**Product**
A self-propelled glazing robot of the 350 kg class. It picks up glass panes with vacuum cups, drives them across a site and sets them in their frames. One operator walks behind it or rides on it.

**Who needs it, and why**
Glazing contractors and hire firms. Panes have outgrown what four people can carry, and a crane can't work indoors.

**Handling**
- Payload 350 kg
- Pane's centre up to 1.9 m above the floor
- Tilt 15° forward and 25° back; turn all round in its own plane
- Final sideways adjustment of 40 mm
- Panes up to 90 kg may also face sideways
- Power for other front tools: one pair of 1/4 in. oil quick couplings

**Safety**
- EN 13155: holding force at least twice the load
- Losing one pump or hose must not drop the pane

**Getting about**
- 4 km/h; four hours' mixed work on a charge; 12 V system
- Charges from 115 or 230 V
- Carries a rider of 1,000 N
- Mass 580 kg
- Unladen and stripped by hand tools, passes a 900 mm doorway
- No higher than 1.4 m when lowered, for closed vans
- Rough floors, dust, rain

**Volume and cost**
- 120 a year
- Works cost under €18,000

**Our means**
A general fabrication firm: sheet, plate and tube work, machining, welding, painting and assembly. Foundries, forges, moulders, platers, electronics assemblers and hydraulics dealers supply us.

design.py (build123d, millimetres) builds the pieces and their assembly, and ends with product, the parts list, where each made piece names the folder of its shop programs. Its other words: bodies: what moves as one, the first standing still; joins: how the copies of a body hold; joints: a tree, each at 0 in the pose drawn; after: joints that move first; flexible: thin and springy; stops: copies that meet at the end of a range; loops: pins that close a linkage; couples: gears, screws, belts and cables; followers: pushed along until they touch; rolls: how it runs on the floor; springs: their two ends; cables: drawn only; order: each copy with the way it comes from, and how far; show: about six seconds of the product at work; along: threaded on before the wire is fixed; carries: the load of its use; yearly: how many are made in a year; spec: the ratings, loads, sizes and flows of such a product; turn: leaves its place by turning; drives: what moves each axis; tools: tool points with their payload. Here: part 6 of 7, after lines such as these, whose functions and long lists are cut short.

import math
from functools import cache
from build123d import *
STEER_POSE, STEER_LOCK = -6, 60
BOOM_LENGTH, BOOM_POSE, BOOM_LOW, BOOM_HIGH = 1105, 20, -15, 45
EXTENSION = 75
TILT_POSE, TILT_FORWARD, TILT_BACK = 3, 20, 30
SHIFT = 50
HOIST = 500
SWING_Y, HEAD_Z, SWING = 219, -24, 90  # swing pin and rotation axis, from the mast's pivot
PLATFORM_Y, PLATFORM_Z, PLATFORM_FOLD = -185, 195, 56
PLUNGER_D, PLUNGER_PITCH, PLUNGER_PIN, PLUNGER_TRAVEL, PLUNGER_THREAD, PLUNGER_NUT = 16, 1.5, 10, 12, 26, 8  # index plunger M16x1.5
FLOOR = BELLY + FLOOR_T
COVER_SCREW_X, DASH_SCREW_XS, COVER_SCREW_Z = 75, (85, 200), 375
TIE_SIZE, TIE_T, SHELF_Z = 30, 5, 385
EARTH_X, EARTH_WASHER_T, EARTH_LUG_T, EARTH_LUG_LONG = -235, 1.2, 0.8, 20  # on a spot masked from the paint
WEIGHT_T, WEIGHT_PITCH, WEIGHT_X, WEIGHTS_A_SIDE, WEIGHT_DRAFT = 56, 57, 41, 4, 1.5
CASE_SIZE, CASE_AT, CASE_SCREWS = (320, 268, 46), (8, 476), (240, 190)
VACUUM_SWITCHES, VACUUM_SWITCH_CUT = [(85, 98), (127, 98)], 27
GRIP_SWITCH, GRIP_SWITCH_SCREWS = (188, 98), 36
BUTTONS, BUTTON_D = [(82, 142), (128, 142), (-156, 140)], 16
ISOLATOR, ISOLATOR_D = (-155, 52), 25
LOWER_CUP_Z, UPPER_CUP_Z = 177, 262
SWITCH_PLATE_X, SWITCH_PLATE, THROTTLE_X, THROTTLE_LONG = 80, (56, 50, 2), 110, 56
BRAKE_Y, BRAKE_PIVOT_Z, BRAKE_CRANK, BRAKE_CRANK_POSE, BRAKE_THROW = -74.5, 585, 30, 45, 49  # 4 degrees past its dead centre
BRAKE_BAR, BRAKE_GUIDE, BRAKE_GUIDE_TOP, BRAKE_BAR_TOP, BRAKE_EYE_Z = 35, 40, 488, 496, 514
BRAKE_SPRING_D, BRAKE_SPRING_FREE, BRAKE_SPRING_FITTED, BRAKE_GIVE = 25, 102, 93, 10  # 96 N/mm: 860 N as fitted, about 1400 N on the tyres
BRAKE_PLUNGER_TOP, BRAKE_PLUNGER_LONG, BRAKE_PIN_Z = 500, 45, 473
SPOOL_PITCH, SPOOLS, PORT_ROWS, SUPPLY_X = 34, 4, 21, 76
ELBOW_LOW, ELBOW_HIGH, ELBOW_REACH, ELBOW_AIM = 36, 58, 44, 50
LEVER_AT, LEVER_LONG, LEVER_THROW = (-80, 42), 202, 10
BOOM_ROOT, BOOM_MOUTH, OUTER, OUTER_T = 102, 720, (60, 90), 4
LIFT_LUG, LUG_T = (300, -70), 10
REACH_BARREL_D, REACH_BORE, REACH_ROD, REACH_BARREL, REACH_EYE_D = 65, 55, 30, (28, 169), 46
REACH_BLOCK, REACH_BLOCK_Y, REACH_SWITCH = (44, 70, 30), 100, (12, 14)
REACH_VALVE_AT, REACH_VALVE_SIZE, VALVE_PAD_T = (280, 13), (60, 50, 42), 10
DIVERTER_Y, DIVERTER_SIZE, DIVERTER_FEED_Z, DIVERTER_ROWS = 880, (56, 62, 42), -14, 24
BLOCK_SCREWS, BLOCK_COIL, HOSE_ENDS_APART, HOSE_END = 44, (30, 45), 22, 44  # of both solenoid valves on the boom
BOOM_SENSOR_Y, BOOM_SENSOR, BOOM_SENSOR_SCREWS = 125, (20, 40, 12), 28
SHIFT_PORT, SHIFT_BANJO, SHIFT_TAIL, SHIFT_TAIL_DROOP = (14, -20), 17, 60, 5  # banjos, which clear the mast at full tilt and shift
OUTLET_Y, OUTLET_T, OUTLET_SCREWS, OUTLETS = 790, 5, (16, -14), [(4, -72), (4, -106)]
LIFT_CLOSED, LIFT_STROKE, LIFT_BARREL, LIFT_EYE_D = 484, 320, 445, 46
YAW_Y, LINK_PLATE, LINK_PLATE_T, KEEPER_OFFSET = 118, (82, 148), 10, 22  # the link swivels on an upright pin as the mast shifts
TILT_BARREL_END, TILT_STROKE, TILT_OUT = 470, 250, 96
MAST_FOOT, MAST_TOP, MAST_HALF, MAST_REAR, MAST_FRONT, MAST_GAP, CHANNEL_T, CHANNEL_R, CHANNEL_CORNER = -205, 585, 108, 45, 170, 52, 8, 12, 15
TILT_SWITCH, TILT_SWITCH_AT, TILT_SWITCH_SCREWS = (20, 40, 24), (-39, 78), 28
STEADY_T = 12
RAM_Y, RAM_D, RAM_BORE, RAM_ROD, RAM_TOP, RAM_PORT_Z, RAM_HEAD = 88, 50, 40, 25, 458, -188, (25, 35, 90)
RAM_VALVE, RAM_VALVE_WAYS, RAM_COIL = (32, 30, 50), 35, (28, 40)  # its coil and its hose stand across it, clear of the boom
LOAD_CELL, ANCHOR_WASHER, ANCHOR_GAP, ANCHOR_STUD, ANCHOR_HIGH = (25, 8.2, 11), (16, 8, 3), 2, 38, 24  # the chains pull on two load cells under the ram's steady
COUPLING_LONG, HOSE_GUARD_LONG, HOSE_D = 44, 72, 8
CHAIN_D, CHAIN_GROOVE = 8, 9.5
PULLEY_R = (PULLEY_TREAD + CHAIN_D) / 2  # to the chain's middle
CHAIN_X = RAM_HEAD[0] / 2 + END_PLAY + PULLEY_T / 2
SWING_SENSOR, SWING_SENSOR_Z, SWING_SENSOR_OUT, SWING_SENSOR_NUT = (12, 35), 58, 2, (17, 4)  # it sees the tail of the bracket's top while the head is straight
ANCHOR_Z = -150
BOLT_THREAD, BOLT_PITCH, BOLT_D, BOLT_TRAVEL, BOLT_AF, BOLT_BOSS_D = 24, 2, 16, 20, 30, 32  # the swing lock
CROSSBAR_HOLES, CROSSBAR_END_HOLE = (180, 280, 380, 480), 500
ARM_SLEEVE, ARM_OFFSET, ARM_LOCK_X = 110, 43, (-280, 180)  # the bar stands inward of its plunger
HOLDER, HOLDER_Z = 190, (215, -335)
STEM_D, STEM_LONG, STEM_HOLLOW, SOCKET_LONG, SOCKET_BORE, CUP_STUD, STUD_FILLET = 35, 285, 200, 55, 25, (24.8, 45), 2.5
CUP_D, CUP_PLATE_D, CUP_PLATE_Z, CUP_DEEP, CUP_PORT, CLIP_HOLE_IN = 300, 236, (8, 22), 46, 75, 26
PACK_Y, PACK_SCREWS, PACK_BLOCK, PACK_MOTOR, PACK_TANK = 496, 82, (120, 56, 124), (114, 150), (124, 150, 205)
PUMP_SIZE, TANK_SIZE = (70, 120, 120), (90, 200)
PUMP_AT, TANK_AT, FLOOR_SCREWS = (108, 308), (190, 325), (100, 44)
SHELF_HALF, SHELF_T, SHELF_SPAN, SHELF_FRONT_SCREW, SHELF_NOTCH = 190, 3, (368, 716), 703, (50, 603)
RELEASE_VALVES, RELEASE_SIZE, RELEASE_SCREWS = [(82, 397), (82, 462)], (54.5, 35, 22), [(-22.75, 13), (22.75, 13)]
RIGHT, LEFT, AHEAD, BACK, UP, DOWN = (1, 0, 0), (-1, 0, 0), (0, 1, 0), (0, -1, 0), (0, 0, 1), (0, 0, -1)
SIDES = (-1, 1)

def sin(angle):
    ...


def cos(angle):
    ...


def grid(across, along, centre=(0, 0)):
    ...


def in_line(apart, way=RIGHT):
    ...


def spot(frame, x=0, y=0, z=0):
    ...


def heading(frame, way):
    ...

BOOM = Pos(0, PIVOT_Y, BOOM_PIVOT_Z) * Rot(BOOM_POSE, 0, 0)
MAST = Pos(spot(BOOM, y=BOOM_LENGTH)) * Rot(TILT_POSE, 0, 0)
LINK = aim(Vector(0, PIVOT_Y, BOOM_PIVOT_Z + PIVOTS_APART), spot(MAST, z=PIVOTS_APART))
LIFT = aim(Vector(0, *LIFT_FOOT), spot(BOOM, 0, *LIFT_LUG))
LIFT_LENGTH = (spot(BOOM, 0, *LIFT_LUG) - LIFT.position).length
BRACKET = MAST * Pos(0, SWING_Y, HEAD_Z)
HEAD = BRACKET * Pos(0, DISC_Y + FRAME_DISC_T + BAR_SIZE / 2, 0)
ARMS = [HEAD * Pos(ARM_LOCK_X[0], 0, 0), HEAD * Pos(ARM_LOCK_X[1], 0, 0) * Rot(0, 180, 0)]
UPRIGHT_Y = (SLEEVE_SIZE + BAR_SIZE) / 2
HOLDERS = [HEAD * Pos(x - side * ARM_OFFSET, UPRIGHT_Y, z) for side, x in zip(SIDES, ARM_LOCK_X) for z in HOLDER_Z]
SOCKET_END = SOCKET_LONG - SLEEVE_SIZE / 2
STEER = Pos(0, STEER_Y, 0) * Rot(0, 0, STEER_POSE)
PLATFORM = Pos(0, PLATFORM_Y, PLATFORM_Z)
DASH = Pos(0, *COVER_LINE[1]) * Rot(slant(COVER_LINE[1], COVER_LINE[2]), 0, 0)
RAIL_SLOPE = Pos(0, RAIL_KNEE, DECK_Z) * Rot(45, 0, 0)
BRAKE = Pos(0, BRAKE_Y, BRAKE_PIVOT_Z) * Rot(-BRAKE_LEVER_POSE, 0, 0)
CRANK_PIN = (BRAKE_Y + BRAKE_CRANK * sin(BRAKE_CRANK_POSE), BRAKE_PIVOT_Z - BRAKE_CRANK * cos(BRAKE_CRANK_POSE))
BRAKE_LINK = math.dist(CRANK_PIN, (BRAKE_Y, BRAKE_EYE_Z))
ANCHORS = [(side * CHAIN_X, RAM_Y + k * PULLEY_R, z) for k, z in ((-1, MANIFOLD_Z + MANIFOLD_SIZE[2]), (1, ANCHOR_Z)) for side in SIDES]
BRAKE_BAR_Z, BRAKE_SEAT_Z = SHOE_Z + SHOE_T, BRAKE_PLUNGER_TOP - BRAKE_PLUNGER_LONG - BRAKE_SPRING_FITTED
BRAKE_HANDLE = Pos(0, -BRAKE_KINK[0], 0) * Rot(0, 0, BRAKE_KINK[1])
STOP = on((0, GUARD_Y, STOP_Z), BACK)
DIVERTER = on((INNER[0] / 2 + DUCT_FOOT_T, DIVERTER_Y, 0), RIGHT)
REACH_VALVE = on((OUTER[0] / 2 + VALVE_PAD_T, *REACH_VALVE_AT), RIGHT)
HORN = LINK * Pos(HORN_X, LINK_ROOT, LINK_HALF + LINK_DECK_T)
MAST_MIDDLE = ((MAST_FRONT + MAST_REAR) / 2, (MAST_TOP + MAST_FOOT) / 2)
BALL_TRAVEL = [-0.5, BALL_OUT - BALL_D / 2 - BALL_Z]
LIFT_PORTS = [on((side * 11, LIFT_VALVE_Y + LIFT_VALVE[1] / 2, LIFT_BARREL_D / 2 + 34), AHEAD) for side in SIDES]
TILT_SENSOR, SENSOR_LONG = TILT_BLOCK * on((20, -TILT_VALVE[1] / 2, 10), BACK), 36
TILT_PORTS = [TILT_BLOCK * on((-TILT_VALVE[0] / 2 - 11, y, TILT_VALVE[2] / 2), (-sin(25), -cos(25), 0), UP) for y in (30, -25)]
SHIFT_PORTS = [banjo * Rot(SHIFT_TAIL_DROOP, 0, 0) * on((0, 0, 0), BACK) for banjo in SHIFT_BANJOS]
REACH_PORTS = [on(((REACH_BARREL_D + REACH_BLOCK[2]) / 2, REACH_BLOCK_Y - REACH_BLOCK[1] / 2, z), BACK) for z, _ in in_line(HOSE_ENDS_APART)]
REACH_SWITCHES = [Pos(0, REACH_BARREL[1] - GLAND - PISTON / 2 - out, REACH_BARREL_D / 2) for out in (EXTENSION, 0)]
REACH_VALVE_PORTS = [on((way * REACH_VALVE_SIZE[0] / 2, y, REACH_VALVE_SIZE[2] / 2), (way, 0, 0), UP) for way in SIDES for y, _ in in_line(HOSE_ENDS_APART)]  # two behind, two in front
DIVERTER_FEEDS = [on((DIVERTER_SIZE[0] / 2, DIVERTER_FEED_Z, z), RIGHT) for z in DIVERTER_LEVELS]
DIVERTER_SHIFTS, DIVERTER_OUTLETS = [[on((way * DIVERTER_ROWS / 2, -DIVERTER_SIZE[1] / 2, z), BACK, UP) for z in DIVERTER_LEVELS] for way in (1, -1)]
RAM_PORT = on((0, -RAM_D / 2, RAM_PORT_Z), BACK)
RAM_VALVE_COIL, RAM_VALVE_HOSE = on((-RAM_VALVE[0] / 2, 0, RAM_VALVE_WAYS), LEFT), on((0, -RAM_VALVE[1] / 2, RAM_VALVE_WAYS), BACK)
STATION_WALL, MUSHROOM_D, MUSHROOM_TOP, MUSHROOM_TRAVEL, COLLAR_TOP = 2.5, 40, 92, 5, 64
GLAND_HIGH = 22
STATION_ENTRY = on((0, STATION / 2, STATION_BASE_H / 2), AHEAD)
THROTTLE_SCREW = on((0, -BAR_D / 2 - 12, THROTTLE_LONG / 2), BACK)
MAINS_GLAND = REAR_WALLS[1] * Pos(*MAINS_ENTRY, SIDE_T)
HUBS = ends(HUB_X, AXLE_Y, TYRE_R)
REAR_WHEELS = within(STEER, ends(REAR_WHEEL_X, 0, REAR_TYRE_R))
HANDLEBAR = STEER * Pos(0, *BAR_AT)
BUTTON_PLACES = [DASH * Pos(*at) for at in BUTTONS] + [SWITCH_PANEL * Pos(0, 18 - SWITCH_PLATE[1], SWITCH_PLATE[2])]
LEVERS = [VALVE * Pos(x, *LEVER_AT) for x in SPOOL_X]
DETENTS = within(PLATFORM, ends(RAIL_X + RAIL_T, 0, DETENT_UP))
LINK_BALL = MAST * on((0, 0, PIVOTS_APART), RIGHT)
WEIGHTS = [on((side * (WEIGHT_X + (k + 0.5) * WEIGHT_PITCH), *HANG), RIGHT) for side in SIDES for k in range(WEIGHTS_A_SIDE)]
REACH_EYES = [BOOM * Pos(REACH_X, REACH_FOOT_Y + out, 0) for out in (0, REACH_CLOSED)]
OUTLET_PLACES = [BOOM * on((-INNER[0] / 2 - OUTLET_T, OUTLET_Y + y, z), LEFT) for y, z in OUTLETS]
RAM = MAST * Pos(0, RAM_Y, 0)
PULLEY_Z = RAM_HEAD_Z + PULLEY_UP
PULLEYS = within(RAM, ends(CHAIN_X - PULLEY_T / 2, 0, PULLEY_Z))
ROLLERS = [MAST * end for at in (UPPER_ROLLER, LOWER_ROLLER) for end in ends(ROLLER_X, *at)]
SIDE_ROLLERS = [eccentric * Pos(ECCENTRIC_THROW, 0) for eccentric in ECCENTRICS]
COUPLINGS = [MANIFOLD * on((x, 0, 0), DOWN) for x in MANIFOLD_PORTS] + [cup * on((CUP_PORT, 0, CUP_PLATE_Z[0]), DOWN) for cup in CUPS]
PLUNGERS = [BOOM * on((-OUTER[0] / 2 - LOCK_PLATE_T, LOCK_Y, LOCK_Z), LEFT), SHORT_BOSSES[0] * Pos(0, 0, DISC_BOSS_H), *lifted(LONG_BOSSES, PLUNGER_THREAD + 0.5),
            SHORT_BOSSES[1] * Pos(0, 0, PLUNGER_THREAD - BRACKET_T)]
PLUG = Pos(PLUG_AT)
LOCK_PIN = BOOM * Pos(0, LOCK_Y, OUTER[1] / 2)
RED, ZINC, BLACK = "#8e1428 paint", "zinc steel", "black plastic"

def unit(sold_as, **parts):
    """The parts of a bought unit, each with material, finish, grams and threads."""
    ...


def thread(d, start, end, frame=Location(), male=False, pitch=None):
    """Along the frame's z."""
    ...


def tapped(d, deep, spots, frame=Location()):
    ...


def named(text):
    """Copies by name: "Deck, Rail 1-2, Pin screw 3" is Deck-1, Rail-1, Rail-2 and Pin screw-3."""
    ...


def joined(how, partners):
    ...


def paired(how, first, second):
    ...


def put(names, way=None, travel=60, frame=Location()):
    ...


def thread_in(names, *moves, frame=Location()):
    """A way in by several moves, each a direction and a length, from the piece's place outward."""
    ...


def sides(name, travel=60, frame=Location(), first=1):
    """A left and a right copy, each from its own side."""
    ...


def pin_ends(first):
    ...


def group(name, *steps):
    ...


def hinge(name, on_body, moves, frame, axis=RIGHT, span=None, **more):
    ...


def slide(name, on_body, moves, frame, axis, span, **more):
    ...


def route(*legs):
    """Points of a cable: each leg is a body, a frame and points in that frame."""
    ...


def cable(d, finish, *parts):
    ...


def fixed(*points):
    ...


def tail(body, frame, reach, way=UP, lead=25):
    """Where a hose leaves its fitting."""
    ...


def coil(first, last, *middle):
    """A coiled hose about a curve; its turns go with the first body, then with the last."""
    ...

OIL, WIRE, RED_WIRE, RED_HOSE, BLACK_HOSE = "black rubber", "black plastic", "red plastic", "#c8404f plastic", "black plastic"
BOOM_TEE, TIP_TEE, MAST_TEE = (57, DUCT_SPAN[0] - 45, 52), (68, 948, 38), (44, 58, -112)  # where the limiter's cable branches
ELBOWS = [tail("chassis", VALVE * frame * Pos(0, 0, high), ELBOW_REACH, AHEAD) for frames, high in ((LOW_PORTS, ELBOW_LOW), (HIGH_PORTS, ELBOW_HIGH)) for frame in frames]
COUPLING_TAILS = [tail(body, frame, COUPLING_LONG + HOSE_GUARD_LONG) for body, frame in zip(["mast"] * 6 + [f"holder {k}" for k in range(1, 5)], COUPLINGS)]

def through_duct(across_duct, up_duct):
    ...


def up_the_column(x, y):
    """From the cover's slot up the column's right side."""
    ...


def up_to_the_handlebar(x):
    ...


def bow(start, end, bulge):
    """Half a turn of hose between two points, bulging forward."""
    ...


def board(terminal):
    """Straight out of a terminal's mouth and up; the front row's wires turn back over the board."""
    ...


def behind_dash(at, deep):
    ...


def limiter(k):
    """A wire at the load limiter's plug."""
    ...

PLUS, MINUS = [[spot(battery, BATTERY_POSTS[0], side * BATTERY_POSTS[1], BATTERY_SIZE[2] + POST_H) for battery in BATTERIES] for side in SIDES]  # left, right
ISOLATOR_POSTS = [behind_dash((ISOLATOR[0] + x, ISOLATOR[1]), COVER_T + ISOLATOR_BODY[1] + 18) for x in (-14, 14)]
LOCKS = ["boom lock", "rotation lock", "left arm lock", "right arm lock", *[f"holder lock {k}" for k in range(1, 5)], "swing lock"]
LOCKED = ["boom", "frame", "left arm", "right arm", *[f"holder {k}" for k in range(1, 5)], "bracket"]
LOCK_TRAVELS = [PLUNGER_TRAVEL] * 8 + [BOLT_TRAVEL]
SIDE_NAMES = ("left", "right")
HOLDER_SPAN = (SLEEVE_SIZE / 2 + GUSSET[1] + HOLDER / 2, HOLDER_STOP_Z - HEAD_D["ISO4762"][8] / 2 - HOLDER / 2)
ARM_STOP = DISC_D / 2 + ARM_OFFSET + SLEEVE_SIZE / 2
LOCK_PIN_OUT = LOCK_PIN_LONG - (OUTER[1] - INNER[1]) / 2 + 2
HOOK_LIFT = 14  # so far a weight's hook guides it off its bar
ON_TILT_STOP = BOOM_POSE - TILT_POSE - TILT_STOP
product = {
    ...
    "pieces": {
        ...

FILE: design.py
        **unit("handlebar grip 22 mm", Grip=("rubber", "black rubber", 62)),
        **unit("twist throttle 0-5 V with reversing switch, clamps on a 22 mm bar", Throttle=("pa6", BLACK, 140, thread(5, 3, -12, THROTTLE_SCREW)), Twist_grip=("pa6, rubber", "black rubber", 65)),
        **unit("lever grip for flat bar 22 x 6", Brake_grip=("rubber", "black rubber", 72)),
        **unit("recessed pull handle 128 x 56", Handle=("abs", BLACK, 42)),
        **unit("manual holder case A4", Case=("pp", "#2b3236 plastic", 260, *tapped(5, 12, grid(*CASE_SCREWS))), Case_lid=("pp", "#2b3236 plastic", 245)),
    },
    "bodies": {
        "chassis": [],
        "left wheel": named("Half shaft 1, Key 1, Hub 1, Hub washer 1, Hub screw 1, Rim 1-2, Tyre 1-2, Twin drum 1, Wheel screw 1-4"),
        "right wheel": named("Half shaft 2, Key 2, Hub 2, Hub washer 2, Hub screw 2, Rim 3-4, Tyre 3-4, Twin drum 2, Wheel screw 5-8"),
        "steering": named("Kingpin, Bearing cone 1-2, Kingpin washer, Kingpin nut, Steering socket, Steering shaft, Rear axle, Axle spacer 1-2, Rear axle washer 1-2, Rear axle screw 1-2, Steering hub, "
                          "Steering pin 1-3, Stem, Handlebar, Switch plate, Grip, Throttle, Push button 4, Button nut 4, Throttle screw"),
        "plug": named("Mains plug"),
        "grip switch": named("Grip switch knob"),
        "twist grip": named("Twist grip"),
        **{f"{side} rear wheel": named(f"Rear rim {k}, Rear tyre {k}") for k, side in enumerate(SIDE_NAMES, 1)},
        "brake lever": named("Brake lever, Brake grip"),
        "brake link": named("Brake link 1-2, Brake link screw 1-2, Brake link nut 1-2"),
        "brake bar": named("Brake bar, Brake shoe, Brake pin, Brake spring"),
        "brake plunger": named("Brake plunger, Brake eye"),
        **{f"detent {k}": named(f"Detent ball {k}") for k in (1, 2)},
        "platform": named("Platform rim, Platform tread, Platform stop 1-2, Grip strip 1-2, Rear grip strip"),
        **{f"lever {k}": named(f"Valve lever {k}, Lever knob {k}") for k in range(1, SPOOLS + 1)},
        **{f"weight {k}": named(f"Weight {k}") for k in range(1, len(WEIGHTS) + 1)},
        "stop button": named("Stop button"),
        "horn button": named("Horn button"),
        "lock pin": named("Lock pin"),
        "lift barrel": named("Lift barrel"),
        "lift rod": named("Lift rod"),
        "boom": named("Outer boom, Boom root, Boom fork 1-2, Lift lug 1-2, Duct, Duct trim, Mouth pad 1-2, Mouth pad washer 1-4, Mouth pad screw 1-4, Lock plate, Lock plate washer 1-2, Lock plate screw 1-2, "
                      "Reach lug 1-2, Reach pin 1, Lug clip 3, Peg 8, Valve pad, Reach valve, Block screw 1-2, "
                      "Plunger 1, Lug pin, Lug clip 1, Peg 1, Column pin 1, Pin washer 3-4, Pin screw washer 3-4, Pin screw 3-4, Boom sensor, Boom sensor screw 1-2"),
        "inner boom": named("Inner boom, Tip plate, Duct foot, Sliding duct, Duct insert, Sliding duct trim, Tail pad 1-2, Tail pad screw 1-4, Outlet plate, Outlet screw 1-2, Oil outlet, Oil nipple, "
                            "Outlet nut 1-2, Shift cylinder, Shift bush 1-2, Tip screw 1-4, Tip dowel 1-2, Boom heel, Side pad 1-4, Rod lug 1-2, Reach pin 2, Lug clip 4, Peg 9, Diverter, Block screw 3-4"),
        "reach barrel": named("Reach barrel"),
        "reach rod": named("Reach rod"),
        "link": named("Link fork 1-2, Link plate 1-2, Link deck, Stow rail, Left stow rail, Rail clip, Yaw pin, Pin washer 9, Link screw, Horn base, Horn lid, Gland 2, Station screw 3-4, Lid screw 3-4, "
                      "Column pin 2, Pin washer 5-6, Pin screw washer 5-6, Pin screw 5-6"),
        "tilt barrel": named("Tilt barrel, Tilt valve"),
        "link rod": named("Tilt rod, Link bar, Link eye, Link bush"),
        "mast": named("Channel 1-2, Cheek 1-2, Mast foot, Pivot tie, Tilt stop, Manifold tie, Ram steady, Shift rod, Pivot flange 1-2, Flange screw 1-6, Rod screw 1-2, Rod shim 1-2, "
                      "Cross sleeve, Link ball, Link spacer 1-2, Mast pin, Pin washer 7-8, Pin screw washer 7-8, Pin screw 7-8, "
                      "Mast stop screw 1-2, Tilt switch, Tilt switch screw 1-2, Manifold, Gallery plug 1-4, Manifold screw 1-2, Coupling 1-6, Hose guard 1-6, Ram barrel, Ram valve, Burst valve, Ram screw, "
                      "Chain anchor 1-2, Anchor washer 1-2, Load cell 1-2, Anchor nut 1-2"),
        "ram": named("Ram rod, Ram head, Pulley axle, Pulley washer 1-2, Pulley screw 1-2, Beacon, Beacon lens"),
        **{f"pulley {k}": named(f"Pulley {k}, Pulley bush {k}") for k in (1, 2)},
        "carriage": named("Carriage plate, Carriage side 1-2, Anchor plate, Roller stud 1-4, Roller washer 1-4, Roller screw 1-4, Side lug 1-4, Eccentric 1-4, Side stud 1-4, Side nut 1-4, "
                          "Upper lug, Lower lug, Flanged bush 2-3, Chain anchor 3-4, Anchor nut 3-4, Swing sensor, Swing sensor nut"),
        **{f"roller {k}": named(f"Roller {k}") for k in range(1, 5)},
        **{f"side roller {k}": named(f"Side roller {k}") for k in range(1, 5)},
        "bracket": named("Bracket top, Bracket bottom, Bracket side 1-2, Index disc, Spindle bush, Swing boss, Swing lock, Swing pin, Swing clip, Peg 2"),
        "frame": named("Frame disc, Thrust disc, Peg 6-7, Front thrust bearing, Rear thrust bearing, Spindle, Spindle washer, Spindle nut, Crossbar, Disc boss, Plunger 2"),
        **{f"{side} arm": named(f"Arm sleeve {k}, Upright {k}, Arm gusset {k}, Sleeve boss {k}, Plunger {k + 2}, Plunger nut {k}, Arm liner {8 * k - 7}-{8 * k}, Holder stop {2 * k - 1}-{2 * k}")
           for k, side in enumerate(SIDE_NAMES, 1)},
        **{f"holder {k}": named(f"Holder sleeve {k}, Cup socket {k}, Cup stem {k}, Sleeve boss {k + 2}, Plunger {k + 4}, Plunger nut {k + 2}, Cup plate {k}, Cup seal {k}, Cup clip {k}, Cup clip {k + 4}, "
                                f"Coupling {k + 6}, Hose guard {k + 6}") for k in range(1, 5)},
        **{lock: [name] for lock, name in zip(LOCKS, named("Plunger pin 1-8, Swing lock pin"))},
    },
    "joins": [
        *joined("weld", {"Floor": "Left side, Right side, Spine 1-2, Left wall, Right wall, Battery frame 1-2", "Left side, Right side": "Nose, Front tie", "Deck": "Rail 1-2, Spine 1-2, Left wall, Right wall, Column, Brake guide",
                         "Column": "Spine 1-2, Column boss 1-2, Column cap, Hanger 1-2, Valve shelf, Valve gusset", "Column cap": "Lifting eye, Steering stop 1-2", "Valve shelf": "Valve gusset",
                         "Steering housing": "Housing flange", "Stem": "Steering hub, Handlebar", "Handlebar": "Switch plate", "Brake bar": "Brake shoe", "Brake plunger": "Brake eye", "Guard": "Stay", "Cover": "Cover side 1-2",
                         "Platform rim": "Platform tread, Platform stop 1-2", "Platform tread": "Platform stop 1-2",
                         "Outer boom": "Boom root, Lift lug 1-2, Reach lug 1-2, Valve pad, Duct", "Boom root": "Boom fork 1-2", "Inner boom": "Tip plate, Boom heel, Rod lug 1-2, Duct foot", "Duct foot": "Sliding duct",
                         "Link fork 1-2": "Link plate 1-2, Link deck", "Link fork 1": "Left stow rail", "Link fork 2": "Stow rail", "Link bar": "Link eye",
                         "Channel 1-2": "Mast foot, Pivot tie, Tilt stop, Ram steady", "Cheek 1-2": "Pivot tie, Tilt stop, Manifold tie", "Manifold tie": "Ram steady",
                         "Carriage plate": "Carriage side 1-2, Anchor plate, Upper lug, Lower lug", "Carriage side 1": "Roller stud 1, Roller stud 3, Side lug 1, Side lug 3, Anchor plate",
                         "Carriage side 2": "Roller stud 2, Roller stud 4, Side lug 2, Side lug 4, Anchor plate",
                         "Bracket side 1-2": "Bracket top, Bracket bottom, Index disc", "Index disc": "Bracket top, Bracket bottom", "Bracket top": "Swing boss", "Frame disc": "Spindle, Crossbar, Disc boss"}),
        *paired("weld", "Left side, Right side, Left side, Right side, Rail 1-2, Spine 1-2, Spine 1-2, Hanger 1-2, Channel 1-2", "Axle seat 1-2, Left wall, Right wall, Left wall, Right wall, Left wall, Right wall, Rest bar 1-2, Hang bar 1-2, Cheek 1-2"),
        *paired("weld", "Arm sleeve 1-2, Arm sleeve 1-2, Upright 1-2, Arm sleeve 1-2, Holder sleeve 1-4, Holder sleeve 1-4", "Upright 1-2, Arm gusset 1-2, Arm gusset 1-2, Sleeve boss 1-6, Cup socket 1-4"),
        *joined("press", {"Column boss 1": "Column bush 1-2", "Column boss 2": "Column bush 3-4", "Column cap": "Flanged bush 1", "Steering housing": "Bearing cup 1-2, Kingpin seal", "Kingpin": "Bearing cone 1-2",
                          "Kingpin, Steering socket": "Steering pin 1", "Steering hub, Steering shaft": "Steering pin 2", "Handlebar": "Grip", "Brake lever": "Brake grip", "Hanger 1-2": "Brake stop", "Link eye": "Link bush", "Upper lug": "Flanged bush 2", "Lower lug": "Flanged bush 3", "Index disc": "Spindle bush",
                          "Lift lug 2": "Peg 1", "Bracket bottom": "Peg 2", "Spine 2": "Peg 3", "Housing flange, Deck": "Peg 4-5", "Frame disc, Thrust disc": "Peg 6-7", "Reach lug 2": "Peg 8", "Rod lug 2": "Peg 9",
                          "Steering socket, Steering shaft": "Steering pin 3", "Brake bar": "Brake pin", "Tip plate, Shift cylinder": "Tip dowel 1-2", "Inner boom": "Side pad 1-4", "Sliding duct": "Duct insert"}),
        *paired("press", "Pulley 1-2", "Pulley bush 1-2"),
        *joined("glue", {"Platform tread": "Grip strip 1-2, Rear grip strip", "Shelf": "Shelf pad 1-4", "Beacon": "Beacon lens", "Arm sleeve 1": "Arm liner 1-8", "Arm sleeve 2": "Arm liner 9-16"}),
        *paired("glue", "Vacuum switch 1-2, Battery frame 1-2", "Vacuum display 1-2, Battery liner 1-2"),
        *joined("snap", {"Dash": "Vacuum switch 1-2"}),
        *paired("clamp", "Lug clip 1-4, Swing clip, Rail clip, Cup clip 1-8", "Lug pin, Foot pin, Reach pin 1-2, Swing pin, Stow rail, Cup stem 1-4, Cup socket 1-4"),
        *joined("clamp", {"Duct": "Duct trim", "Sliding duct": "Sliding duct trim", "Dash": "Slot trim 1-2"}),
    ],
    "joints": [
        *[hinge(f"{side} wheel", "chassis", f"{side} wheel", Pos(hub.position)) for side, hub in zip(SIDE_NAMES, HUBS)],
        hinge("steer", "chassis", "steering", STEER * Pos(0, 0, LOWER_CUP_Z), UP, [-STEER_LOCK - STEER_POSE, STEER_LOCK - STEER_POSE], holds_by="hand"),
        *[hinge(f"{side} rear wheel", "steering", f"{side} rear wheel", Pos(wheel.position) * Rot(0, 0, STEER_POSE)) for side, wheel in zip(SIDE_NAMES, REAR_WHEELS)],
        hinge("throttle", "steering", "twist grip", HANDLEBAR * Pos(THROTTLE_X + THROTTLE_LONG, 0, 0), RIGHT, [0, 60], holds_by="hand"),
        hinge("handbrake", "chassis", "brake lever", BRAKE, LEFT, [0, BRAKE_THROW], after={"brake spring": 0}, holds_by=["Friction washer-1", "Brake lever-1"]),
        hinge("brake link", "brake lever", "brake link", Pos(0, *CRANK_PIN)),
        slide("brake bar", "chassis", "brake bar", Pos(0, BRAKE_Y, BRAKE_GUIDE_TOP), DOWN, [0, BRAKE_EYE_Z + BRAKE_CRANK + BRAKE_LINK - BRAKE_PIVOT_Z], after={"brake spring": 0}),
        slide("brake spring", "brake bar", "brake plunger", Pos(0, BRAKE_Y, BRAKE_PIN_Z), DOWN, [0, BRAKE_GIVE], after={"brake bar": 0}),
        hinge("platform", "chassis", "platform", PLATFORM, LEFT, [0, PLATFORM_FOLD], holds_by=["Detent ball-1", "Platform rim-1"]),  # let down, its weight keeps it on its stops
        *[slide(f"detent {k}", "chassis", f"detent {k}", detent, UP, BALL_TRAVEL) for k, detent in enumerate(DETENTS, 1)],
        *[hinge(f"lever {k}", "chassis", f"lever {k}", lever, RIGHT, [-LEVER_THROW, LEVER_THROW], holds_by="hand") for k, lever in enumerate(LEVERS, 1)],
        *[slide(f"weight {k}", "chassis", f"weight {k}", Pos(weight.position), UP, [0, HOOK_LIFT], lifts_off=True) for k, weight in enumerate(WEIGHTS, 1)],
        slide("stop button", "chassis", "stop button", STOP * Pos(0, 0, COLLAR_TOP), DOWN, [0, MUSHROOM_TRAVEL], holds_by=["Stop lid-1", "Stop button-1"]),
        slide("horn button", "link", "horn button", HORN * Pos(0, 0, COLLAR_TOP), DOWN, [0, MUSHROOM_TRAVEL], holds_by="hand"),
        hinge("grip switch", "chassis", "grip switch", DASH * Pos(*GRIP_SWITCH), UP, [-45, 45], holds_by="hand"),
        {**hinge("plug", "chassis", "plug", PLUG, UP, slack=True), "type": "ball"},  # it hangs free on its lead
        hinge("lift", "chassis", "boom", BOOM, RIGHT, [BOOM_LOW - BOOM_POSE, BOOM_HIGH - BOOM_POSE], after={"extend": 0, "tilt": 0}),
        hinge("lift barrel", "chassis", "lift barrel", LIFT),
        slide("lift rod", "lift barrel", "lift rod", LIFT * Pos(0, LIFT_BARREL, 0), AHEAD, [LIFT_CLOSED - LIFT_LENGTH, LIFT_CLOSED + LIFT_STROKE - LIFT_LENGTH]),
        slide("lock pin", "boom", "lock pin", LOCK_PIN, UP, [0, LOCK_PIN_OUT], after={"boom lock": PLUNGER_TRAVEL}, comes_out=True, holds_by=["Plunger pin-1", "Lock pin-1"]),
        slide("extend", "boom", "inner boom", BOOM * Pos(0, BOOM_MOUTH, 0), AHEAD, [0, EXTENSION], after={"boom lock": PLUNGER_TRAVEL, "lock pin": LOCK_PIN_OUT, "lift": 0, "mast.turn": 0}),
        hinge("reach barrel", "boom", "reach barrel", REACH_EYES[0], UP),
        slide("reach rod", "reach barrel", "reach rod", REACH_EYES[0] * Pos(0, REACH_BARREL[1], 0), AHEAD, [0, EXTENSION],
              after={"boom lock": PLUNGER_TRAVEL, "lock pin": LOCK_PIN_OUT, "lift": 0, "mast.turn": 0}),
        {**hinge("mast", "inner boom", "mast", MAST), "type": "turn-slide", "range": {"slide": [-SHIFT / 2, SHIFT / 2], "turn": [ON_TILT_STOP, TILT_BACK - TILT_POSE]}, "after": {"lift": 0, "extend": 0}},
        hinge("link", "chassis", "link", LINK),
        hinge("link yaw", "link", "tilt barrel", LINK * Pos(0, YAW_Y, 0), UP),
        # The stroke covers the tilt at both boom lengths; the load limiter ends it 20 degrees forward and 30 back, and behind the limiter the tilt stop meets the boom's heel.
        slide("tilt", "tilt barrel", "link rod", LINK * Pos(0, TILT_BARREL_END, 0), AHEAD, [-TILT_OUT, TILT_STROKE - TILT_OUT], after={"lift": 0, "extend": 0}),
        slide("ram", "mast", "ram", RAM * Pos(0, 0, RAM_TOP), UP, [0, HOIST / 2]),
        *[hinge(f"pulley {k}", "ram", f"pulley {k}", pulley, UP) for k, pulley in enumerate(PULLEYS, 1)],
        slide("hoist", "mast", "carriage", MAST * Pos(0, MAST_MIDDLE[0], 0), UP, [0, HOIST]),
        *[hinge(f"roller {k}", "carriage", f"roller {k}", roller, UP) for k, roller in enumerate(ROLLERS, 1)],
        *[hinge(f"side roller {k}", "carriage", f"side roller {k}", roller, UP) for k, roller in enumerate(SIDE_ROLLERS, 1)],
        hinge("swing", "carriage", "bracket", BRACKET, UP, [-SWING, SWING], after={"swing lock": BOLT_TRAVEL}, holds_by=["Swing lock pin-1", "Upper lug-1"]),
        hinge("rotate", "bracket", "frame", HEAD, AHEAD, after={"rotation lock": PLUNGER_TRAVEL}, holds_by=["Plunger pin-2", "Index disc-1"]),
        *[slide(f"{side} arm", "frame", f"{side} arm", arm, LEFT, [ARM_STOP - abs(x), CROSSBAR_HOLES[-1] - abs(x)], after={f"{side} arm lock": PLUNGER_TRAVEL}, comes_out=True, holds_by=[f"Plunger pin-{k}", "Crossbar-1"])
          for k, (side, arm, x) in enumerate(zip(SIDE_NAMES, ARMS, ARM_LOCK_X), 3)],
        *[slide(f"holder {k + 1}", f"{SIDE_NAMES[k // 2]} arm", f"holder {k + 1}", HOLDERS[k], UP if z > 0 else DOWN, [end - abs(z) for end in HOLDER_SPAN],
                after={f"holder lock {k + 1}": PLUNGER_TRAVEL}, holds_by=[f"Plunger pin-{k + 5}", f"Upright-{k // 2 + 1}"]) for k, z in enumerate(2 * HOLDER_Z)],
        *[slide(lock, body, lock, frame, UP, [0, travel], holds_by="hand") for lock, body, frame, travel in zip(LOCKS, LOCKED, PLUNGERS, LOCK_TRAVELS)],
    ],
    "stops": [{"joint": "mast.turn", "at": ON_TILT_STOP, "between": ["Tilt stop-1", "Boom heel-1"]}],
    "loops": [
        {"between": ["lift rod", "boom"], "at": spot(BOOM, 0, *LIFT_LUG), "axis": RIGHT},
        {"name": "link eye", "between": ["link rod", "mast"], "type": "ball", "at": LINK_BALL.position, "axis": RIGHT},
        {"between": ["reach rod", "inner boom"], "at": REACH_EYES[1].position, "axis": heading(BOOM, UP)},
        {"between": ["brake link", "brake plunger"], "at": (0, BRAKE_Y, BRAKE_EYE_Z), "axis": RIGHT},
    ],
    "springs": [{"copy": "Brake spring-1", "from": ["brake bar", (0, BRAKE_Y, BRAKE_SEAT_Z)], "to": ["brake plunger", (0, BRAKE_Y, BRAKE_SEAT_Z + BRAKE_SPRING_FITTED)]}],
    "followers": [{"joint": f"detent {k}", "between": [f"Detent ball-{k}", "Platform rim-1"], "toward": 1} for k in (1, 2)],
    "couples": [{"follows": "hoist", "drive": "ram", "ratio": 2, "cable": True}],  # two leaf chains, drawn as round cords
    "rolls": {"along": AHEAD, "wheels": [["left wheel", "Tyre-1"], ["right wheel", "Tyre-3"], ["left rear wheel", "Rear tyre-1"], ["right rear wheel", "Rear tyre-2"]]},
    # The cylinders are rated at the relief valve's 180 bar, and their speeds at the pump's 4 l/min.
    # The tilt cylinder pulls 41.6 kN; it is rated on its least lever, 88 mm, with the boom fully up and the mast fully forward.
    # Their brakes are load-holding valves on lift, extension and tilt, a seat valve on the ram, and the closed spool on the side shift.
    # With the handlebar's button held, the tilt's lever works the extension: the reach valve puts its cylinder in series with the tilt cylinder's rod side.
    #   2313 mm2 feed 2376, so link and boom grow together and the mast keeps its attitude within 0.6 degrees. A port relief of 60 bar guards the tilt's piston side.
    # The fourth spool works the side shift, or, with the dash's left button held, the oil outlets.
    "drives": [
        *[{"joint": f"{side} wheel", "by": ["Transaxle-1", f"Half shaft-{k}"], "rated": 55, "peak": 160, "speed": 350, "brake": True} for k, side in enumerate(SIDE_NAMES, 1)],
        {"joint": "lift", "by": ["Lift barrel-1", "Lift rod-1"], "rated": 8900, "peak": 8900, "speed": 7, "brake": True},
        {"joint": "extend", "by": ["Reach barrel-1", "Reach rod-1"], "rated": 42700, "peak": 42700, "speed": 21, "brake": True},
        {"joint": "mast.turn", "with": "lift", "by": ["Tilt barrel-1", "Tilt rod-1"], "rated": 3670, "peak": 3670, "speed": 6, "brake": True},
        {"joint": "mast.slide", "by": ["Shift cylinder-1", "Shift rod-1"], "rated": 12700, "peak": 12700, "speed": 94, "brake": True},
        {"joint": "ram", "by": ["Ram barrel-1", "Ram rod-1"], "rated": 22600, "peak": 22600, "speed": 50, "brake": True},
    ],
    # Load chart, which the limiter keeps: two thirds of what tips the machine over its front axle, without a rider, in kg.
    #   Boom in, mast upright, boom at     level   20   30   40   45 degrees
    #     with the cup stems                220    240  275  330  350
    #     cups straight in their sockets    315    350  350  350  350
    #   With the stems and the boom level: 195 extended, and 170 with the mast also fully forward and the hoist up.
    # The load cells give the weight and the tilt's pressure its overhang, so stems need no sensor. With the head off straight the chart is 100 kg.
    "tools": [{"on": "Crossbar-1", "at": spot(HEAD, 0, UPRIGHT_Y + SOCKET_END + STEM_LONG + CUP_DEEP, 0), "payload_kg": 350}],
    "carries": [{"on": ["Platform tread-1"], "newtons": 1000}],
    "spec": {"grams": 580000, "volts": 12, "run_hours": 4,
             "flows": [{"of": "air", "bar": 0.75, "in": spot(COUPLINGS[cup], z=COUPLING_LONG - 2), "out": spot(COUPLINGS[feed], z=COUPLING_LONG - 2), "bore": 3} for cup, feed in ((1, 2), (4, 3))]},
    # Traction and pump: two 12 V batteries in parallel, plus to plus, through the 250 A fuse, the isolator and the line contactor, 35 mm2; the chassis carries no current.
    #   Transaxle motor, 85 A and 250 A peak, and its brake: the controller's outputs. Throttle: its 0-5 V input. Power pack, 180 A: the pump's contactor.
    # Control: 12 V from behind the isolator through the 10 A fuse. Thin cables have two to twelve cores.
    #   Stop button: one NC contact feeds the line contactor's coil, the other the load limiter's outputs and the controller's enable. Either stops pump and travel.
    #   Load limiter, in: the two load cells (the weight, at any height of the hoist), the tilt cylinder's pressure (its overhang), the boom's and the mast's inclination,
    #     the swing sensor, the extension's two end switches, the spools' switches, the extension's and the outlets' buttons, and each vacuum circuit's latch and good vacuum.
    #   Load limiter, out: the pump contactor's coil 1 A, the ram's seat valve 1.5 A, the reach valve and the diverter 1.7 A each, the beacon 0.5 A, the sounder, the controller's creep and stop inputs.
    #     At the chart's limit, at either end of the tilt or with poor vacuum it sounds, and runs the pump only for the spool's way that leads back. A rider does not count.
    #     With the head swung and over 100 kg it also stops travel; a broken sensor lead reads as swung.
    #     While a latch is set or the cells feel over 20 kg, travel is held to 1.5 km/h and stops on a ramp of 0.5 m/s2.
    #     It starts on its lower setting for wet glass; the outlets' button, held while the isolator's key is turned on, sets it for dry glass.
    # Vacuum: 12 V from the 40 A fuse, so that neither the stop button, the isolator nor the 250 A fuse cuts it. It draws nothing while both latches are reset.
    #   The selector springs back to the middle and carries no pump current. At grip it sets the release valves and the latching relays K5 and K6.
    #   Each latch feeds its circuit's pump and switch, from a 7.5 A fuse, and arms the alarm. The switch reads the cups' side of the release valve.
    #   Vacuum pumps, 5 A each: relays K1 and K2, which the switches pull in from -65 to -75 kPa.
    #   Alarm: the switches hold K3 and K4 in beyond -60 kPa; either drops out and feeds the sounder, from a 2 A fuse or, without that, from the 9 V battery.
    #   Release takes two hands: the selector held at release and the circuit's button. That vents its cups; its latch resets only then, and only once its vacuum is gone.
    #   Horn: the black mushroom feeds the sounder.
    # Charging: 115 or 230 V through the mains lead; the charger gives 25 A to the batteries through the 40 A fuse, blocks the controller and earths the chassis.
    #   Its heat and the batteries' gas leave by the open nose and the cover's slot.
    # Ring terminals, tees and the plugs at the cover's switches are left undrawn
    "cables": [
        # leaf chains
        *[cable(CHAIN_D, "blackened steel", route(("mast", RAM, (x, -PULLEY_R, ANCHORS[0][2] + STEADY_T + 24)),
                ("ram", RAM, *[(x, -PULLEY_R * cos(a), PULLEY_Z + PULLEY_R * sin(a)) for a in range(0, 181, 30)], (x, PULLEY_R, PULLEY_Z - 30)), ("carriage", RAM, (x, PULLEY_R, ANCHOR_Z + STEADY_T + 24)))) for x in (-CHAIN_X, CHAIN_X)],
        # oil: pump to valve and back, lift, tilt with the reach valve in its rod side's line, extension, the diverter and from it side shift and outlets, ram
        *[cable(13, OIL, ELBOWS[k], fixed((side * 128, -60, 860), (side * 85, -10, 790), (side * 55, 10, 680), (side * 52, 40, 560), (side * 24, 100, 440), (side * 24, 190, 380), (side * 39, 262, 372), (side * 40, 380, 325), (side * 36, 476, 320), (side * 36, PACK_Y, 282)))
          for k, side in zip((4, 5), SIDES)],
        *[cable(13, OIL, ELBOWS[k], fixed((-135 + x, -10, z - 15), (-105 + x, 95, z - 60)), tail("lift barrel", LIFT * port, 44, lead=40)[::-1]) for k, x, z, port in zip((0, 6), (0, 16), (880, 900), LIFT_PORTS)],

        cable(13, OIL, ELBOWS[7], fixed((-121, -45, 922), (-124, 70, 942)), route(("link", LINK, (-114, 100, -55), (-106, 195, 4))), tail("tilt barrel", LINK * TILT_PORTS[1], 52, lead=30)[::-1]),
        cable(13, OIL, ELBOWS[1], fixed((-128, -15, 890), (-132, 70, 880)), route(("boom", BOOM, (-92, 125, -62), (-35, 156, -86), (18, 158, -90), (50, 158, -74), (61, 159, -40), (61, 171, -10))),
              tail("boom", BOOM * REACH_VALVE * REACH_VALVE_PORTS[0], HOSE_END, lead=10)[::-1]),
        cable(13, OIL, tail("boom", BOOM * REACH_VALVE * REACH_VALVE_PORTS[1], HOSE_END, lead=12), route(("boom", BOOM, (63, 152, 8), (63, 136, -35), (44, 134, -70), (-5, 134, -78), (-70, 142, -62), (-118, 160, -5))),
              route(("link", LINK, (-132, 125, -100), (-134, 165, -35), (-118, 220, 6))), tail("tilt barrel", LINK * TILT_PORTS[0], 52, lead=30)[::-1]),
        *[cable(10, OIL, tail("boom", BOOM * REACH_VALVE * port, HOSE_END), route(("boom", BOOM, (92, 470, z + REACH_VALVE_AT[1] / 2))), tail("reach barrel", REACH_EYES[0] * end, HOSE_END)[::-1])
          for port, end, (z, _) in zip(REACH_VALVE_PORTS[2:], REACH_PORTS, in_line(HOSE_ENDS_APART))],
        *[cable(10, OIL, ELBOWS[k], fixed((140 + 25 * n, -45, 880 + 10 * n), (120 + 15 * n, 30, 930 + 5 * n)), through_duct(n - 1, 1),
                route(("inner boom", BOOM, *bow((25 + 10 * n, 960, 65), (45 + 22 * n, 960, DIVERTER_FEED_Z), 39))), tail("inner boom", BOOM * DIVERTER * port, HOSE_END, lead=8)[::-1])
          for n, (k, port) in enumerate(zip((3, 8), DIVERTER_FEEDS))],
        *[cable(10, OIL, tail("inner boom", BOOM * DIVERTER * port, HOSE_END, lead=20),
                route(("inner boom", BOOM, (42 + 20 * n, 880, -126), (32 + 18 * n, 850, -138), (side * 13 + 6, 828, -116), (side * 14, 828, -78), (side * 15, 852, -52), (side * 15, 890, -46), (side * 15, 960, -46))),
                tail("inner boom", BOOM * Pos(0, BOOM_LENGTH, 0) * end, SHIFT_TAIL, lead=12)[::-1]) for n, (side, port, end) in enumerate(zip(SIDES, DIVERTER_SHIFTS, SHIFT_PORTS))],
        *[cable(10, OIL, tail("inner boom", outlet, OUTLET_T + 12, DOWN, 12), route(("inner boom", BOOM * DIVERTER * port * Pos(0, ELBOW_REACH, high), *[(30 * (cos(a) - 1), 30 * sin(a), drop * a / 90) for a in (80, 55, 30, 10, 0)])))
          for outlet, port, high, drop in zip(OUTLET_PLACES, DIVERTER_OUTLETS, (ELBOW_LOW, ELBOW_HIGH), (3, 7))],
        cable(10, OIL, ELBOWS[2], fixed((180, -45, 898), (147, 30, 941)), through_duct(1, 1), route(("inner boom", BOOM, *bow((46, 970, 65), (56, 970, -48), 52), (56, 944, -70), (52, 928, -118)),
              ("mast", MAST, (24, -38, -300), (12, -12, -320), (3, 18, -306))), tail("mast", RAM * RAM_PORT * RAM_VALVE_HOSE, HOSE_END)[::-1]),
        # vacuum: pump, tank, release valve and switch of each circuit, then the feed to the manifold and the coils to the cups
        *[cable(HOSE_D, finish, fixed((side * PUMP_AT[0], 338, FLOOR + PUMP_SIZE[2]), (side * PUMP_AT[0], 338, 360), (side * 150, 332, 405), (side * TANK_AT[0], TANK_AT[1], 385), (side * TANK_AT[0], TANK_AT[1], 372)))
          for side, finish in zip(SIDES, (BLACK_HOSE, RED_HOSE))],
        *[cable(6, finish, fixed((x + 10, y + 6, 410), (x + 12, y + 4, 445), (x + 16, y - 22, 468), (at[0], 352, 450)), behind_dash(at, 30)) for finish, at, (x, y) in zip((BLACK_HOSE, RED_HOSE), VACUUM_SWITCHES, RELEASE_VALVES)],
        *[cable(HOSE_D, finish, fixed((side * TANK_AT[0], TANK_AT[1], 372), (side * 165, 360, 420), (side * 50 + 70, 378, 462), (x - 14 + side * 8, y - 12, 448), (x - 10, y - 8, 410))) for side, finish, (x, y) in zip(SIDES, (BLACK_HOSE, RED_HOSE), RELEASE_VALVES)],
        *[cable(HOSE_D, finish, fixed((x - 10, y + 6, 410), (x - 14, y + 4, 455), (50, y - 32, 478), (40, 325, 425 + 12 * n), (38, 265, 400 + 12 * n)), up_the_column(56, 12 * n), through_duct(n - 1, -1),
                route(("inner boom", BOOM, (28 + 7 * n, 940 - 12 * n, 54), (31, 966 - 14 * n, 32), (31, 974 - 13 * n, -5), (34, 990 - 13 * n, -45)), ("mast", MAST, (26 + 12 * n, 5, -112), (4 + 37 * n, 50, -88), (side * 34 + 8, 55, -35), (side * 40, 56, 40), (side * 38, 57, 130), (side * 30, 35, 215))),
                COUPLING_TAILS[2 + n][::-1]) for n, (side, finish, (x, y)) in enumerate(zip(SIDES, (BLACK_HOSE, RED_HOSE), RELEASE_VALVES))],
        cable(HOSE_D, RED_HOSE, COUPLING_TAILS[0], route(("mast", MAST, (-94, -50, 222))), coil("mast", "holder 1", (-140, 1005, 1375), (-156, 1080, 1255), (-166, 1145, 1155), (-182, 1230, 1128), (-192, 1330, 1200), (-185, 1420, 1320)), route(("holder 1", Location(), (-160, 1540, 1400))), COUPLING_TAILS[6][::-1]),
        cable(HOSE_D, BLACK_HOSE, COUPLING_TAILS[1], coil("mast", "holder 2", (-142, 985, 1310), (-145, 1085, 1150), (-146, 1226, 1005), (-150, 1394, 881), (-145, 1540, 845)), COUPLING_TAILS[7][::-1]),
        cable(HOSE_D, RED_HOSE, COUPLING_TAILS[4], coil("mast", "holder 4", (112, 985, 1400), (142, 1000, 1230), (142, 1110, 1030), (145, 1272, 915), (180, 1430, 830), (185, 1560, 820)), COUPLING_TAILS[9][::-1]),
        cable(HOSE_D, BLACK_HOSE, COUPLING_TAILS[5], route(("mast", MAST, (92, -50, 224), (122, -52, 196))), coil("mast", "holder 3", (146, 1040, 1380), (165, 1090, 1250), (175, 1160, 1140), (185, 1260, 1130), (200, 1340, 1220), (205, 1420, 1325)), route(("holder 3", Location(), (190, 1530, 1375))), COUPLING_TAILS[8][::-1]),
        # power
        cable(11, RED_WIRE, fixed(PLUS[0], (-212, 620, 432), (-170, 570, 480), (-50, 520, 480), (-16, 510, 450), (-12, 505, 416))),
        cable(11, RED_WIRE, fixed(PLUS[1], (212, 460, 435), (165, 480, 492), (30, 500, 500), (-10, 503, 465), (-12, 505, 416))),
        cable(11, RED_WIRE, fixed((12, 505, 416), (10, 490, 475), (-60, 430, 500), (-150, 365, 455)), ISOLATOR_POSTS[0]),
        cable(11, RED_WIRE, ISOLATOR_POSTS[1][::-1], fixed((-105, 345, 425), (-85, 365, 472), (-77, 392, 478), (-76, 398, 450))),
        cable(11, RED_WIRE, fixed((-48, 398, 450), (-40, 404, 484), (6, 434, 484), (14, 440, 450))),
        cable(11, RED_WIRE, fixed((-14, 440, 450), (-14, 410, 472), (-14, 355, 440), (-14, 345, 275))),
        cable(11, RED_WIRE, fixed((-48, 398, 450), (-50, 415, 482), (-62, 465, 472), (-65, 480, 430))),
        cable(11, WIRE, fixed(MINUS[0], (-212, 456, 430), (-180, 470, 468), (-148, 479, 460), (-145, 480, 430))),
        cable(11, WIRE, fixed(MINUS[1], (208, 622, 440), (150, 580, 492), (-60, 525, 500), (-138, 488, 475), (-145, 480, 430))),
        cable(11, WIRE, fixed(MINUS[1], (232, 600, 410), (240, 450, 420), (180, 385, 362), (60, 372, 335), (14, 345, 275))),
        *[cable(d, WIRE, fixed((-167, 470 + up, 410), (-220, 500, 410 + up), (-253, 570, 370 + up), (-257, 650, 300 + up), (-235, 730, 260 + up), (-50, 760, 260 + up), (x - 30, 770, 260 + up), (x, *end)))
          for d, up, x, end in ((10, 0, 110, (812, 255)), (10, 12, 135, (812, 255)), (5, 22, 205, (819, 247.5)))],
        cable(5, RED_WIRE, fixed((-80, 545, 443), (-66, 544, 464), (-15, 542, 468), (15, 541, 440), (18, 541, 408))),
        cable(5, RED_WIRE, fixed((-18, 541, 408), (-18, 539, 430), (-15, 523, 444), (-12, 507, 432), (-12, 505, 416))),
        cable(5, WIRE, fixed((-190, 560, 410), (-205, 535, 410), (-210, 478, 408), MINUS[0])),
        cable(4, WIRE, fixed((-130, 560, 443), (-130, 530, 460), (-115, 495, 430))),
        cable(4, "#9bbf30 plastic", fixed((-190, 665, 425), (-218, 664, 420), (EARTH_X, 665, 400), (EARTH_X, SHELF_FRONT_SCREW - EARTH_LUG_LONG, SHELF_Z + EARTH_WASHER_T + 2.5))),
        cable(8, WIRE, fixed((-100, 535, 443), (-88, 520, 485), (-45, 470, 505), (30, 390, 470), (100, 320, 365)), tail("chassis", MAINS_GLAND, -45, lead=90),
              fixed((150, 110, 320), (185, 50, 314), (212, -60, 310), (226, -140, 308), (244, -205, 272), (262, -258, 320),
                             (250, -274, 390), (220, -280, 476), (190, -255, 572), (175, -214, 743), (156, -188, 913), (143, -172, 1024)),
              route(("steering", HANDLEBAR, (150, 40, -80), (135, 30, 30), (118, -5, 42), (100, -32, 10), (92, -40, -120)), ("plug", PLUG, (0, 0, 30), (0, 0, 0)))),
        # control
        cable(4, RED_WIRE, board("supply"), fixed((68, 590, 452), (30, 546, 440), (18, 541, 408))),
        cable(4, WIRE, board("supply"), fixed((110, 628, 450), (195, 636, 436), MINUS[1])),
        cable(4, RED_WIRE, fixed((-76, 398, 450), (-90, 402, 464), (-103, 408, 445), (-104, 410, 408))),
        cable(5, RED_WIRE, limiter(0), fixed((-48, 545, 484), (-105, 465, 488), (-138, 415, 450), (-140, 410, 408))),
        cable(4, WIRE, limiter(0), fixed((-15, 580, 472), (120, 610, 466), (200, 638, 432), MINUS[1])),
        cable(4, WIRE, limiter(1), fixed((-30, 540, 484), (-52, 435, 488), (-62, 412, 450))),
        cable(5, WIRE, limiter(6), fixed((55, 584, 466), (145, 618, 452)), board("limiter")[::-1]),
        cable(4, WIRE, board("backup"), fixed((135, 570, 452), (170, 475, 442), (173, 455, 412))),
        cable(4, WIRE, board("alarm"), fixed((70, 560, 456), (38, 440, 458), (12, 398, 446), (8, 392, 422))),
        cable(4, WIRE, limiter(3), fixed((2, 540, 482), (0, 420, 490), (-8, 394, 455), (-8, 392, 422))),
        *[cable(6, WIRE, board(f"pump {k}"), fixed((35 + 30 * k, 490, 446), (side * 45 + 70, 385, 448), (side * 70 + 30, 325, 370), (side * PUMP_AT[0], 280, FLOOR + 80))) for k, side in enumerate(SIDES, 1)],
        *[cable(4, WIRE, board(f"switch {k}"), fixed((at[0] + 22, 485, 448), (at[0] + 20, 385, 456)), behind_dash((at[0] + 8, at[1]), 30)) for k, at in enumerate(VACUUM_SWITCHES, 1)],
        cable(6, WIRE, board("selector"), fixed((165, 560, 452), (190, 420, 445)), behind_dash(GRIP_SWITCH, 41)),
        *[cable(4, WIRE, behind_dash(GRIP_SWITCH, 41)[::-1], fixed((at[0] / 2 + 90, 360, 440)), behind_dash(at, 33)) for at in BUTTONS[:2]],
        cable(4, WIRE, limiter(2), fixed((-20, 535, 486), (-110, 410, 470)), behind_dash(BUTTONS[2], 33)),
        *[cable(4, WIRE, behind_dash(at, 33)[::-1], fixed((x + 35, y - 5, 455), (x + 53, y + 24, 438), (x + 55, y + 28, 409))) for at, (x, y) in zip(BUTTONS, RELEASE_VALVES)],
        cable(5, WIRE, limiter(1), fixed((-38, 550, 474), (-85, 490, 465), (-95, 470, 430))),
        cable(8, WIRE, limiter(2), fixed((-12, 552, 482), (-18, 480, 484), (-22, 452, 450))),
        cable(8, "#e0483c plastic", fixed((-22, 452, 450), (-28, 420, 480), (-32, 370, 480), (-38, 285, 445), (-38, 232, 458), (-80, 175, 510), (-180, 70, 598), (-154, -15, 617), (-100, -58, 648), (-55, -88, 690), (-42, -82, 728), (-64, -60, 768), (-54, -66, 806))),
        cable(7, WIRE, fixed((-125, 470, 430), (-110, 420, 475), (-50, 340, 440), (-38, 265, 420)), up_to_the_handlebar(0), route(("steering", HANDLEBAR, (20, 90, -90), (70, 50, -85), (130, 20, -70), (138, 0, -26)))),
        cable(6, WIRE, limiter(3), fixed((0, 535, 492), (-24, 380, 470), (-38, 265, 436)), up_to_the_handlebar(9),
              route(("steering", HANDLEBAR, (50, 75, -92), (78, 20, -75), (55, -12, -68), (15, -20, -54), (-28, -22, -22), (-65, -12, 14), (-98, 14, 15), (-132, 45, -25))),
              fixed((-178, -130, 1103), (-180, -146, 1059), (-159, -170, 1008), (-121, -205, 969), (-75, -245, 950), (-22, -282, 946)), tail("chassis", STOP * STATION_ENTRY, GLAND_HIGH, lead=2)[::-1]),
        cable(5, WIRE, route(("steering", HANDLEBAR, (138, 26, 0), (125, 60, -10), (95, 70, -24))), tail("steering", BUTTON_PLACES[-1], 33, DOWN, 12)[::-1]),
        cable(6, WIRE, board("alarm"), fixed((66, 540, 478), (30, 380, 465), (40, 265, 435)), up_the_column(68, 24), route(("link", LINK, (85, 60, -70), (80, 200, 10), (45, 245, 55))), tail("link", HORN * STATION_ENTRY, GLAND_HIGH, lead=12)[::-1]),
        cable(5, WIRE, limiter(4), fixed((18, 535, 492), (36, 380, 475), (40, 265, 443)), up_the_column(68, 31), route(("link", LINK, (78, 60, -62), (70, 192, 24), (34, 212, 43), (-10, 214, 46), (-26, 231, 47))), tail("tilt barrel", LINK * TILT_SENSOR, SENSOR_LONG, lead=12)[::-1]),
        cable(4, WIRE, route(("boom", BOOM, BOOM_TEE, (48, 116, 38), (38, BOOM_SENSOR_Y - 4, BOOM_SENSOR[1] / 2)))),
        cable(4, WIRE, route(("boom", BOOM, BOOM_TEE, (66, 170, 54), (80, 212, 32), (82, 228, -10), (76, 240, -30), (68, 254, -35)))),
        *[cable(4, WIRE, route(("boom", BOOM, BOOM_TEE, (60, 170, 58 + 4 * k), (60, 520, 58 + 4 * k)), ("reach barrel", REACH_EYES[0] * switch, (-8, -30, 32), (-1, -5, 26), (0, 0, REACH_SWITCH[1])))) for k, switch in enumerate(REACH_SWITCHES)],
        cable(4, WIRE, route(("inner boom", BOOM, TIP_TEE, (70, 915, 42), (68, 860, 40), (64, 839, 29), (60, 836, 14)))),
        cable(4, WIRE, route(("mast", MAST, MAST_TEE, (10, 46, -132), (-45, 25, -134), (-74, 8, -150), (-82, 14, -178))), tail("mast", RAM * RAM_PORT * RAM_VALVE_COIL, RAM_COIL[1], lead=12)[::-1]),
        *[cable(3, WIRE, route(("mast", MAST, MAST_TEE, (side * 14 + 12, 57, -70), (side * 24, 56, 0), (side * 24, 56, 260), (side * 44, 56, 385), (side * 43, 53, 418), (x + side * LOAD_CELL[0] / 2, y, z - LOAD_CELL[2] / 2))))
          for side, (x, y, z) in zip(SIDES, ANCHORS)],
        cable(2, "zinc steel", route(("chassis", DASH, (ISOLATOR[0] + 28, ISOLATOR[1] + 16, 37), (-150, 30, 14), (-172, 4, 5))), fixed((-186, 210, 400), (-DASH_SCREW_XS[1], 210, COVER_SCREW_Z + 5))),  # the key's chain
        cable(4, WIRE, route(("mast", MAST, MAST_TEE, (10, 54, -128), (-25, 56, -136), (TILT_SWITCH_AT[0], 64, -158), (TILT_SWITCH_AT[0], 66, MAST_FOOT + TILT_SWITCH[2])))),
        cable(7, WIRE, limiter(5), fixed((30, 535, 488), (42, 380, 455), (40, 265, 385)), up_the_column(68, 0), through_duct(1, -1)[:1], route(("boom", BOOM, BOOM_TEE))),
        cable(7, WIRE, route(("boom", BOOM, BOOM_TEE)), through_duct(1, -1)[2:], route(("inner boom", BOOM, (50, 926, 53), TIP_TEE))),
        cable(7, WIRE, route(("inner boom", BOOM, TIP_TEE, (82, 964, 5), (70, 985, -36)), ("mast", MAST, (48, 5, -122), MAST_TEE))),
        cable(7, WIRE, route(("mast", MAST, MAST_TEE, (41, 88, -82), (41, 95, -40)))),
        # spiral leads run from the mast to the beacon on the ram, and on from there to the swing sensor; they are drawn as their envelopes
        cable(16, WIRE, route(("mast", MAST, (41, 95, -40), (41, 96, 120), (42, 98, 280)), ("ram", MAST, (44, 98, 420), (47, 98, 520), (45, 98, 566)))),
        cable(16, WIRE, route(("carriage", MAST, (40, 137, 85), (40, 151, 115), (40, 157, 148), (40, 152, 182), (40, 139, 215)), ("ram", MAST, (47, 126, 520), (45, 116, 566)))),
        cable(3, WIRE, route(("carriage", MAST, (SWING_SENSOR[0] / 2, 132, SWING_SENSOR_Z), (20, 135, SWING_SENSOR_Z + 1), (36, 135, 68), (40, 137, 85)))),
    ],
    "order": [
        group("column", put("Column"), put("Column boss 1-2", LEFT, 120), *sides("Spine"), put("Column cap", UP), put("Lifting eye, Steering stop 1-2", UP), put("Hanger 1-2", BACK),
              *sides("Hang bar"), *sides("Rest bar"), put("Valve shelf", BACK), put("Valve gusset", DOWN, 40)),
        put("Floor"), put("Left side", LEFT, 100), put("Right side", RIGHT, 100), put("Left wall, Right wall", UP, 350), put("Deck", BACK, 250), *sides("Rail", 100), put("Nose", AHEAD, 350), put("Battery frame 1-2", UP, 350),
        put("Front tie", UP), put("Axle seat 1-2", DOWN, 120), put("@column", UP, 350), put("Brake guide", BACK, 100),
        *sides("Column bush"), *sides("Column bush", first=3), put("Gland 3", BACK), put("Detent 1, Detent ball 1", RIGHT), put("Detent 2, Detent ball 2", LEFT),
        put("Transaxle, Half shaft 1-2", DOWN, 200), put("Axle screw 1-4", DOWN, 100), put("Key 1-2", AHEAD, 30), *sides("Hub", 80), *sides("Hub washer"), *sides("Hub screw"),
        put("Rim 1, Tyre 1", LEFT, 100), put("Rim 3, Tyre 3", RIGHT, 100), *sides("Twin drum", 100), put("Rim 2, Tyre 2", LEFT, 100), put("Rim 4, Tyre 4", RIGHT, 100),
        put("Wheel screw 1-4", LEFT, 200), put("Wheel screw 5-8", RIGHT, 200),
        group("steering unit", put("Steering housing"), put("Housing flange", UP), put("Bearing cup 1, Bearing cone 1", DOWN), put("Bearing cup 2, Bearing cone 2", UP), put("Kingpin seal", DOWN), put("Kingpin", DOWN, 220),
              put("Kingpin washer", UP, 80), put("Kingpin nut", UP, 80), put("Steering socket", UP), put("Steering pin 1", RIGHT, 40, STEER)),
        put("@steering unit", DOWN, 300), put("Peg 4-5, Housing screw 1-4", DOWN, 200), put("Steering shaft", UP, 800), put("Flanged bush 1", UP), put("Steering pin 3", RIGHT, 80, STEER),
        group("brake plunger", put("Brake plunger"), put("Brake eye", UP)),
        group("brake bar", put("Brake shoe"), put("Brake bar", UP), put("Brake spring", UP, 160), put("@brake plunger", UP), put("Brake pin", RIGHT)), put("@brake bar", DOWN, 400), thread_in("Grease nipple", (AHEAD, 20), (DOWN, 120)),
        group("brake lever", put("Brake lever"), put("Brake grip", BACK, 130, BRAKE * BRAKE_HANDLE), *sides("Brake link"), put("Brake link screw 2", LEFT), put("Brake link nut 2", RIGHT)),
        put("@brake lever", BACK, 120), put("Brake link screw 1", LEFT, 80), put("Brake link nut 1", RIGHT, 80), put("Brake spacer 1-2", UP, 80), put("Friction washer 1-2", UP, 80),
        put("Brake pivot screw", LEFT, 100), put("Brake pivot nut", RIGHT), put("Brake stop", LEFT, 80),
        put("Axle spacer 1-2", DOWN), put("Rear rim 1-2, Rear tyre 1-2", DOWN, 200), put("Rear axle", LEFT, 400, STEER), *sides("Rear axle washer", 140, STEER), *sides("Rear axle screw", 140, STEER),
        group("handlebar", put("Steering hub"), put("Stem", BACK, 60, STEER), put("Handlebar", RIGHT, 300, STEER), put("Switch plate", AHEAD, 60, STEER), put("Grip", LEFT, 130, STEER),
              put("Throttle, Twist grip", RIGHT, 180, STEER), put("Throttle screw", DOWN), put("Push button 4", BACK, 60, STEER), put("Button nut 4", AHEAD, 60, STEER)),
        put("@handlebar", UP, 80), put("Steering pin 2", RIGHT, 80, STEER),
        put("Lift barrel, Lift rod", AHEAD, 350, LIFT), thread_in("Peg 3", (RIGHT, 30), (UP, 300)), thread_in("Foot pin", (RIGHT, 120), (UP, 300)), put("Lug clip 2", UP, 250),
        put("Battery liner 1-2", UP, 300), put("Power pack", UP, 300), put("Pack screw 1-2", DOWN), put("Battery 1-2", UP, 300), put("Vacuum pump 1-2, Vacuum tank 1-2, Shelf post 1-2", UP, 300), put("Floor screw 1-10", DOWN),
        group("shelf", put("Shelf"), put("Controller, Charger, Contactor, Main fuse, Charge fuse, Line contactor, Control fuse, Load limiter, Sounder, Alarm battery, Release valve 1-2, Standoff 1-6", UP),
              put("Unit screw 1-20, Board screw 1-6, Shelf pad 1-4", DOWN),
              put("Relay board", UP), put("Release valve screw 1-4, Board screw 7-12", UP), put("Release valve nut 1-4", DOWN)),
        put("@shelf", UP, 100), put("Earth washer", UP, 80), put("Earth lug", UP, 80), put("Shelf screw 1-4, Earth screw", UP, 80),
        put("Hood", BACK, 250), put("Hood screw 1-2", UP, 60, RAIL_SLOPE),
        group("platform", put("Platform rim"), put("Platform tread", UP), put("Platform stop 1-2", AHEAD, 120), put("Grip strip 1-2, Rear grip strip", UP)),
        put("@platform", BACK, 200), *sides("Platform pivot"), *sides("Platform screw"),
        put("Valve, Valve lever 1-4, Lever knob 1-4", BACK, 250), put("Low elbow 1-6", UP), put("High elbow 1-3", UP),
        group("stop box", put("Stop base"), put("Gland 1", UP)),
        group("guard", put("Guard"), put("Stay", AHEAD), put("@stop box", BACK, 100), put("Station screw 1-2", BACK), put("Stop lid, Stop button", BACK), put("Lid screw 1-2", BACK)),
        put("@guard", BACK, 350), put("Valve screw 1-4", DOWN),
        *[put(f"Weight {k + side * WEIGHTS_A_SIDE}", way, 250) for k in range(1, WEIGHTS_A_SIDE + 1) for side, way in enumerate((LEFT, RIGHT))], *pin_ends(1),
